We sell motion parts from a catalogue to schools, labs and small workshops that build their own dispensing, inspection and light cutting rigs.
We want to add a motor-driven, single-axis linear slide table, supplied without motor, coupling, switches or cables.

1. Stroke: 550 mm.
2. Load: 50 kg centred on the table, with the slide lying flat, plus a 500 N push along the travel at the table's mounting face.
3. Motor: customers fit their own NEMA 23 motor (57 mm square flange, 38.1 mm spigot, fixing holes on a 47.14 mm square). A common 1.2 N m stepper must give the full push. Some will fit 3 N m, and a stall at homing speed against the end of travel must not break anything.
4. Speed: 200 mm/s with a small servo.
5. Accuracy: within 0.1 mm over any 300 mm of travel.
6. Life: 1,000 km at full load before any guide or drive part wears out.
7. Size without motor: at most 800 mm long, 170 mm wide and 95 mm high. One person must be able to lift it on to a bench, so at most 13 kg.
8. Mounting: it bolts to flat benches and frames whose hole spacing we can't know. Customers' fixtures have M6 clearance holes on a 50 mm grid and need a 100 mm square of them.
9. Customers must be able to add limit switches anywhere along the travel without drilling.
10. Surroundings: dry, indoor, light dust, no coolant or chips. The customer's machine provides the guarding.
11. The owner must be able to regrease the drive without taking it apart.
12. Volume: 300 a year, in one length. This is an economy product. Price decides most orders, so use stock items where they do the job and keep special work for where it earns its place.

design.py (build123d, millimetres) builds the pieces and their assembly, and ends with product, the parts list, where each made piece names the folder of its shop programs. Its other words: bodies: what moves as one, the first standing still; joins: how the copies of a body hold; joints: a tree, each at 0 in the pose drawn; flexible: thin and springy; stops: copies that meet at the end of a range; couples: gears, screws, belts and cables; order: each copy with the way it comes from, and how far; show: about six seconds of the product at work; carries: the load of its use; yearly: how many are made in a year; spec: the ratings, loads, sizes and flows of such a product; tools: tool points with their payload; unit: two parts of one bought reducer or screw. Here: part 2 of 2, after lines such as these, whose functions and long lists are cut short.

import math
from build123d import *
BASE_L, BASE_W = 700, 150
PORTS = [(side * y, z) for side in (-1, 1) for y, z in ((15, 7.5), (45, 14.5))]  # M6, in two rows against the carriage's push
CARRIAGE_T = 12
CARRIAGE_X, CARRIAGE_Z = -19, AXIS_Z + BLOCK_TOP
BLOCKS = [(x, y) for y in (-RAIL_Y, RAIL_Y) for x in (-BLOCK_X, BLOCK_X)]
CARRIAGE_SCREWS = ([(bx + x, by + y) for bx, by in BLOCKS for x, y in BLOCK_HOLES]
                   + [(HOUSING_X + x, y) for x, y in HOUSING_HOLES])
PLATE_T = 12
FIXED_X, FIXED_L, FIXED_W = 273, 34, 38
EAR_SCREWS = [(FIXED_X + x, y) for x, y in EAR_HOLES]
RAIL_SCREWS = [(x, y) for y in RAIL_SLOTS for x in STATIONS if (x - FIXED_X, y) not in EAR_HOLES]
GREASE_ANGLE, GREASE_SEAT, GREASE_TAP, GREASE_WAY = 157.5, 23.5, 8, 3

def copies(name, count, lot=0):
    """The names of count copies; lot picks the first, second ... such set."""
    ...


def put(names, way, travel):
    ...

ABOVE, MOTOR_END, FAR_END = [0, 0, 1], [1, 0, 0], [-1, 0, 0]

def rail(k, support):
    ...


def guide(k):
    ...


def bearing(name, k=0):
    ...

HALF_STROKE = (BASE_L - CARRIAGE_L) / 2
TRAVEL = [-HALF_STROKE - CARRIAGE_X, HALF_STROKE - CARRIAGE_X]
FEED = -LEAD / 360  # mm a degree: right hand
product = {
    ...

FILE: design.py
    # Bare metal stops, good for a motor that stalls at homing speed; the buyer's limit switches, in the base's side slot, keep the
    # carriage off them at full speed.
    "stops": [{"joint": "travel", "at": TRAVEL[0], "between": ["Carriage plate-1", "Far plate-1"]},
              {"joint": "travel", "at": TRAVEL[1], "between": ["Carriage plate-1", "Motor plate-1"]}],
    "tools": [{"on": "Carriage plate-1", "at": [CARRIAGE_X, 0, CARRIAGE_Z + CARRIAGE_T], "payload_kg": 50}],  # lying flat
    "carries": [{"on": ["Carriage plate-1"], "newtons": 500}],
    # Each screw is tightened at its own step. The seats' shoulders set the rails, the dowels set the screw's bearings and the motor's
    # pilot, and the housing's bore sets the nut. The carriage plate's clearance holes take blocks and housing where they then stand.
    "order": [
        {"put": ["Base-1"]},
        *[put(copies("Dowel", 2, k), way, 20) for k, way in enumerate((ABOVE, FAR_END, MOTOR_END))],
        put(copies("Slot nut", len(RAIL_SCREWS + EAR_SCREWS)), MOTOR_END, BASE_L),
        put(rail(0, "Front support-1"), ABOVE, 20),
        put(rail(1, "Rear support-1"), ABOVE, 40),
        put(copies("Rail screw", len(RAIL_SCREWS)), ABOVE, 50),  # with each rail pressed inward against its shoulder
        *[put(guide(k), MOTOR_END, 460) for k in range(len(BLOCKS))],
        {"group": "fixed end", "steps": [
            {"put": ["Fixed block-1"]},
            put(bearing("Fixed bearing"), FAR_END, 15),
            put(bearing("Fixed bearing", 1), MOTOR_END, FIXED_L)]},
        {"group": "screw set", "steps": [
            {"put": ["Ball screw-1", "Ball nut-1", *copies("Nut wiper", 2), *copies("Return insert", 3), *copies("Nut balls", 3)]},
            put(["Nut housing-1"], FAR_END, BASE_L / 2),
            put(copies("Flange screw", 6), MOTOR_END, 30),
            put(["Grease nipple-1"], [0, math.cos(math.radians(GREASE_ANGLE)), math.sin(math.radians(GREASE_ANGLE))], 15),
            put(["@fixed end"], MOTOR_END, 60),
            put(["Spacer collar-1"], MOTOR_END, 40),
            # 0.5 N m gives 200 N of preload, which a thrust of 560 N would lift; threadlocker and the set screw then lock the nut
            put(["Lock nut-1", "Lock screw-1", "Lock pad-1"], MOTOR_END, 30),
            put(bearing("Far bearing"), FAR_END, 20),
            put(["Shaft circlip-1"], FAR_END, 10)]},
        put(["@screw set"], ABOVE, 60),
        put(copies("Ear screw", len(EAR_SCREWS)), ABOVE, 80),
        put(["Far plate-1"], FAR_END, 20),
        put(copies("End screw", len(PORTS)), FAR_END, 30),
        put(["Motor plate-1"], MOTOR_END, 20),
        put(copies("End screw", len(PORTS), 1), MOTOR_END, 30),
        put(["Carriage plate-1"], ABOVE, 30),
        put(copies("Carriage screw", len(CARRIAGE_SCREWS)), ABOVE, 40),
    ],
    "show": [{"move": {"screw": x / FEED}, "seconds": seconds} for x, seconds in ((TRAVEL[0] + 10, 1.7), (TRAVEL[1] - 10, 3.4), (0, 1.9))],
    "spec": {
        "size": [BASE_L + 2 * PLATE_T, BASE_W, None],
        "grams": 11000,
        "mates": [["Motor plate-1", "NEMA 23"]],
        # "rated" is no part of the slide: it is the 1.2 N m of the usual NEMA 23 stepper that the buyer fits
        "work": [{"drive": "screw", "by": "motor", "out": "travel", "travel": 2 * HALF_STROKE, "newtons": 500, "rated": 1200}],
        "loads": [{"on": "Carriage plate-1", "newtons": 500, "way": [1, 0, 0]}],
    },
}
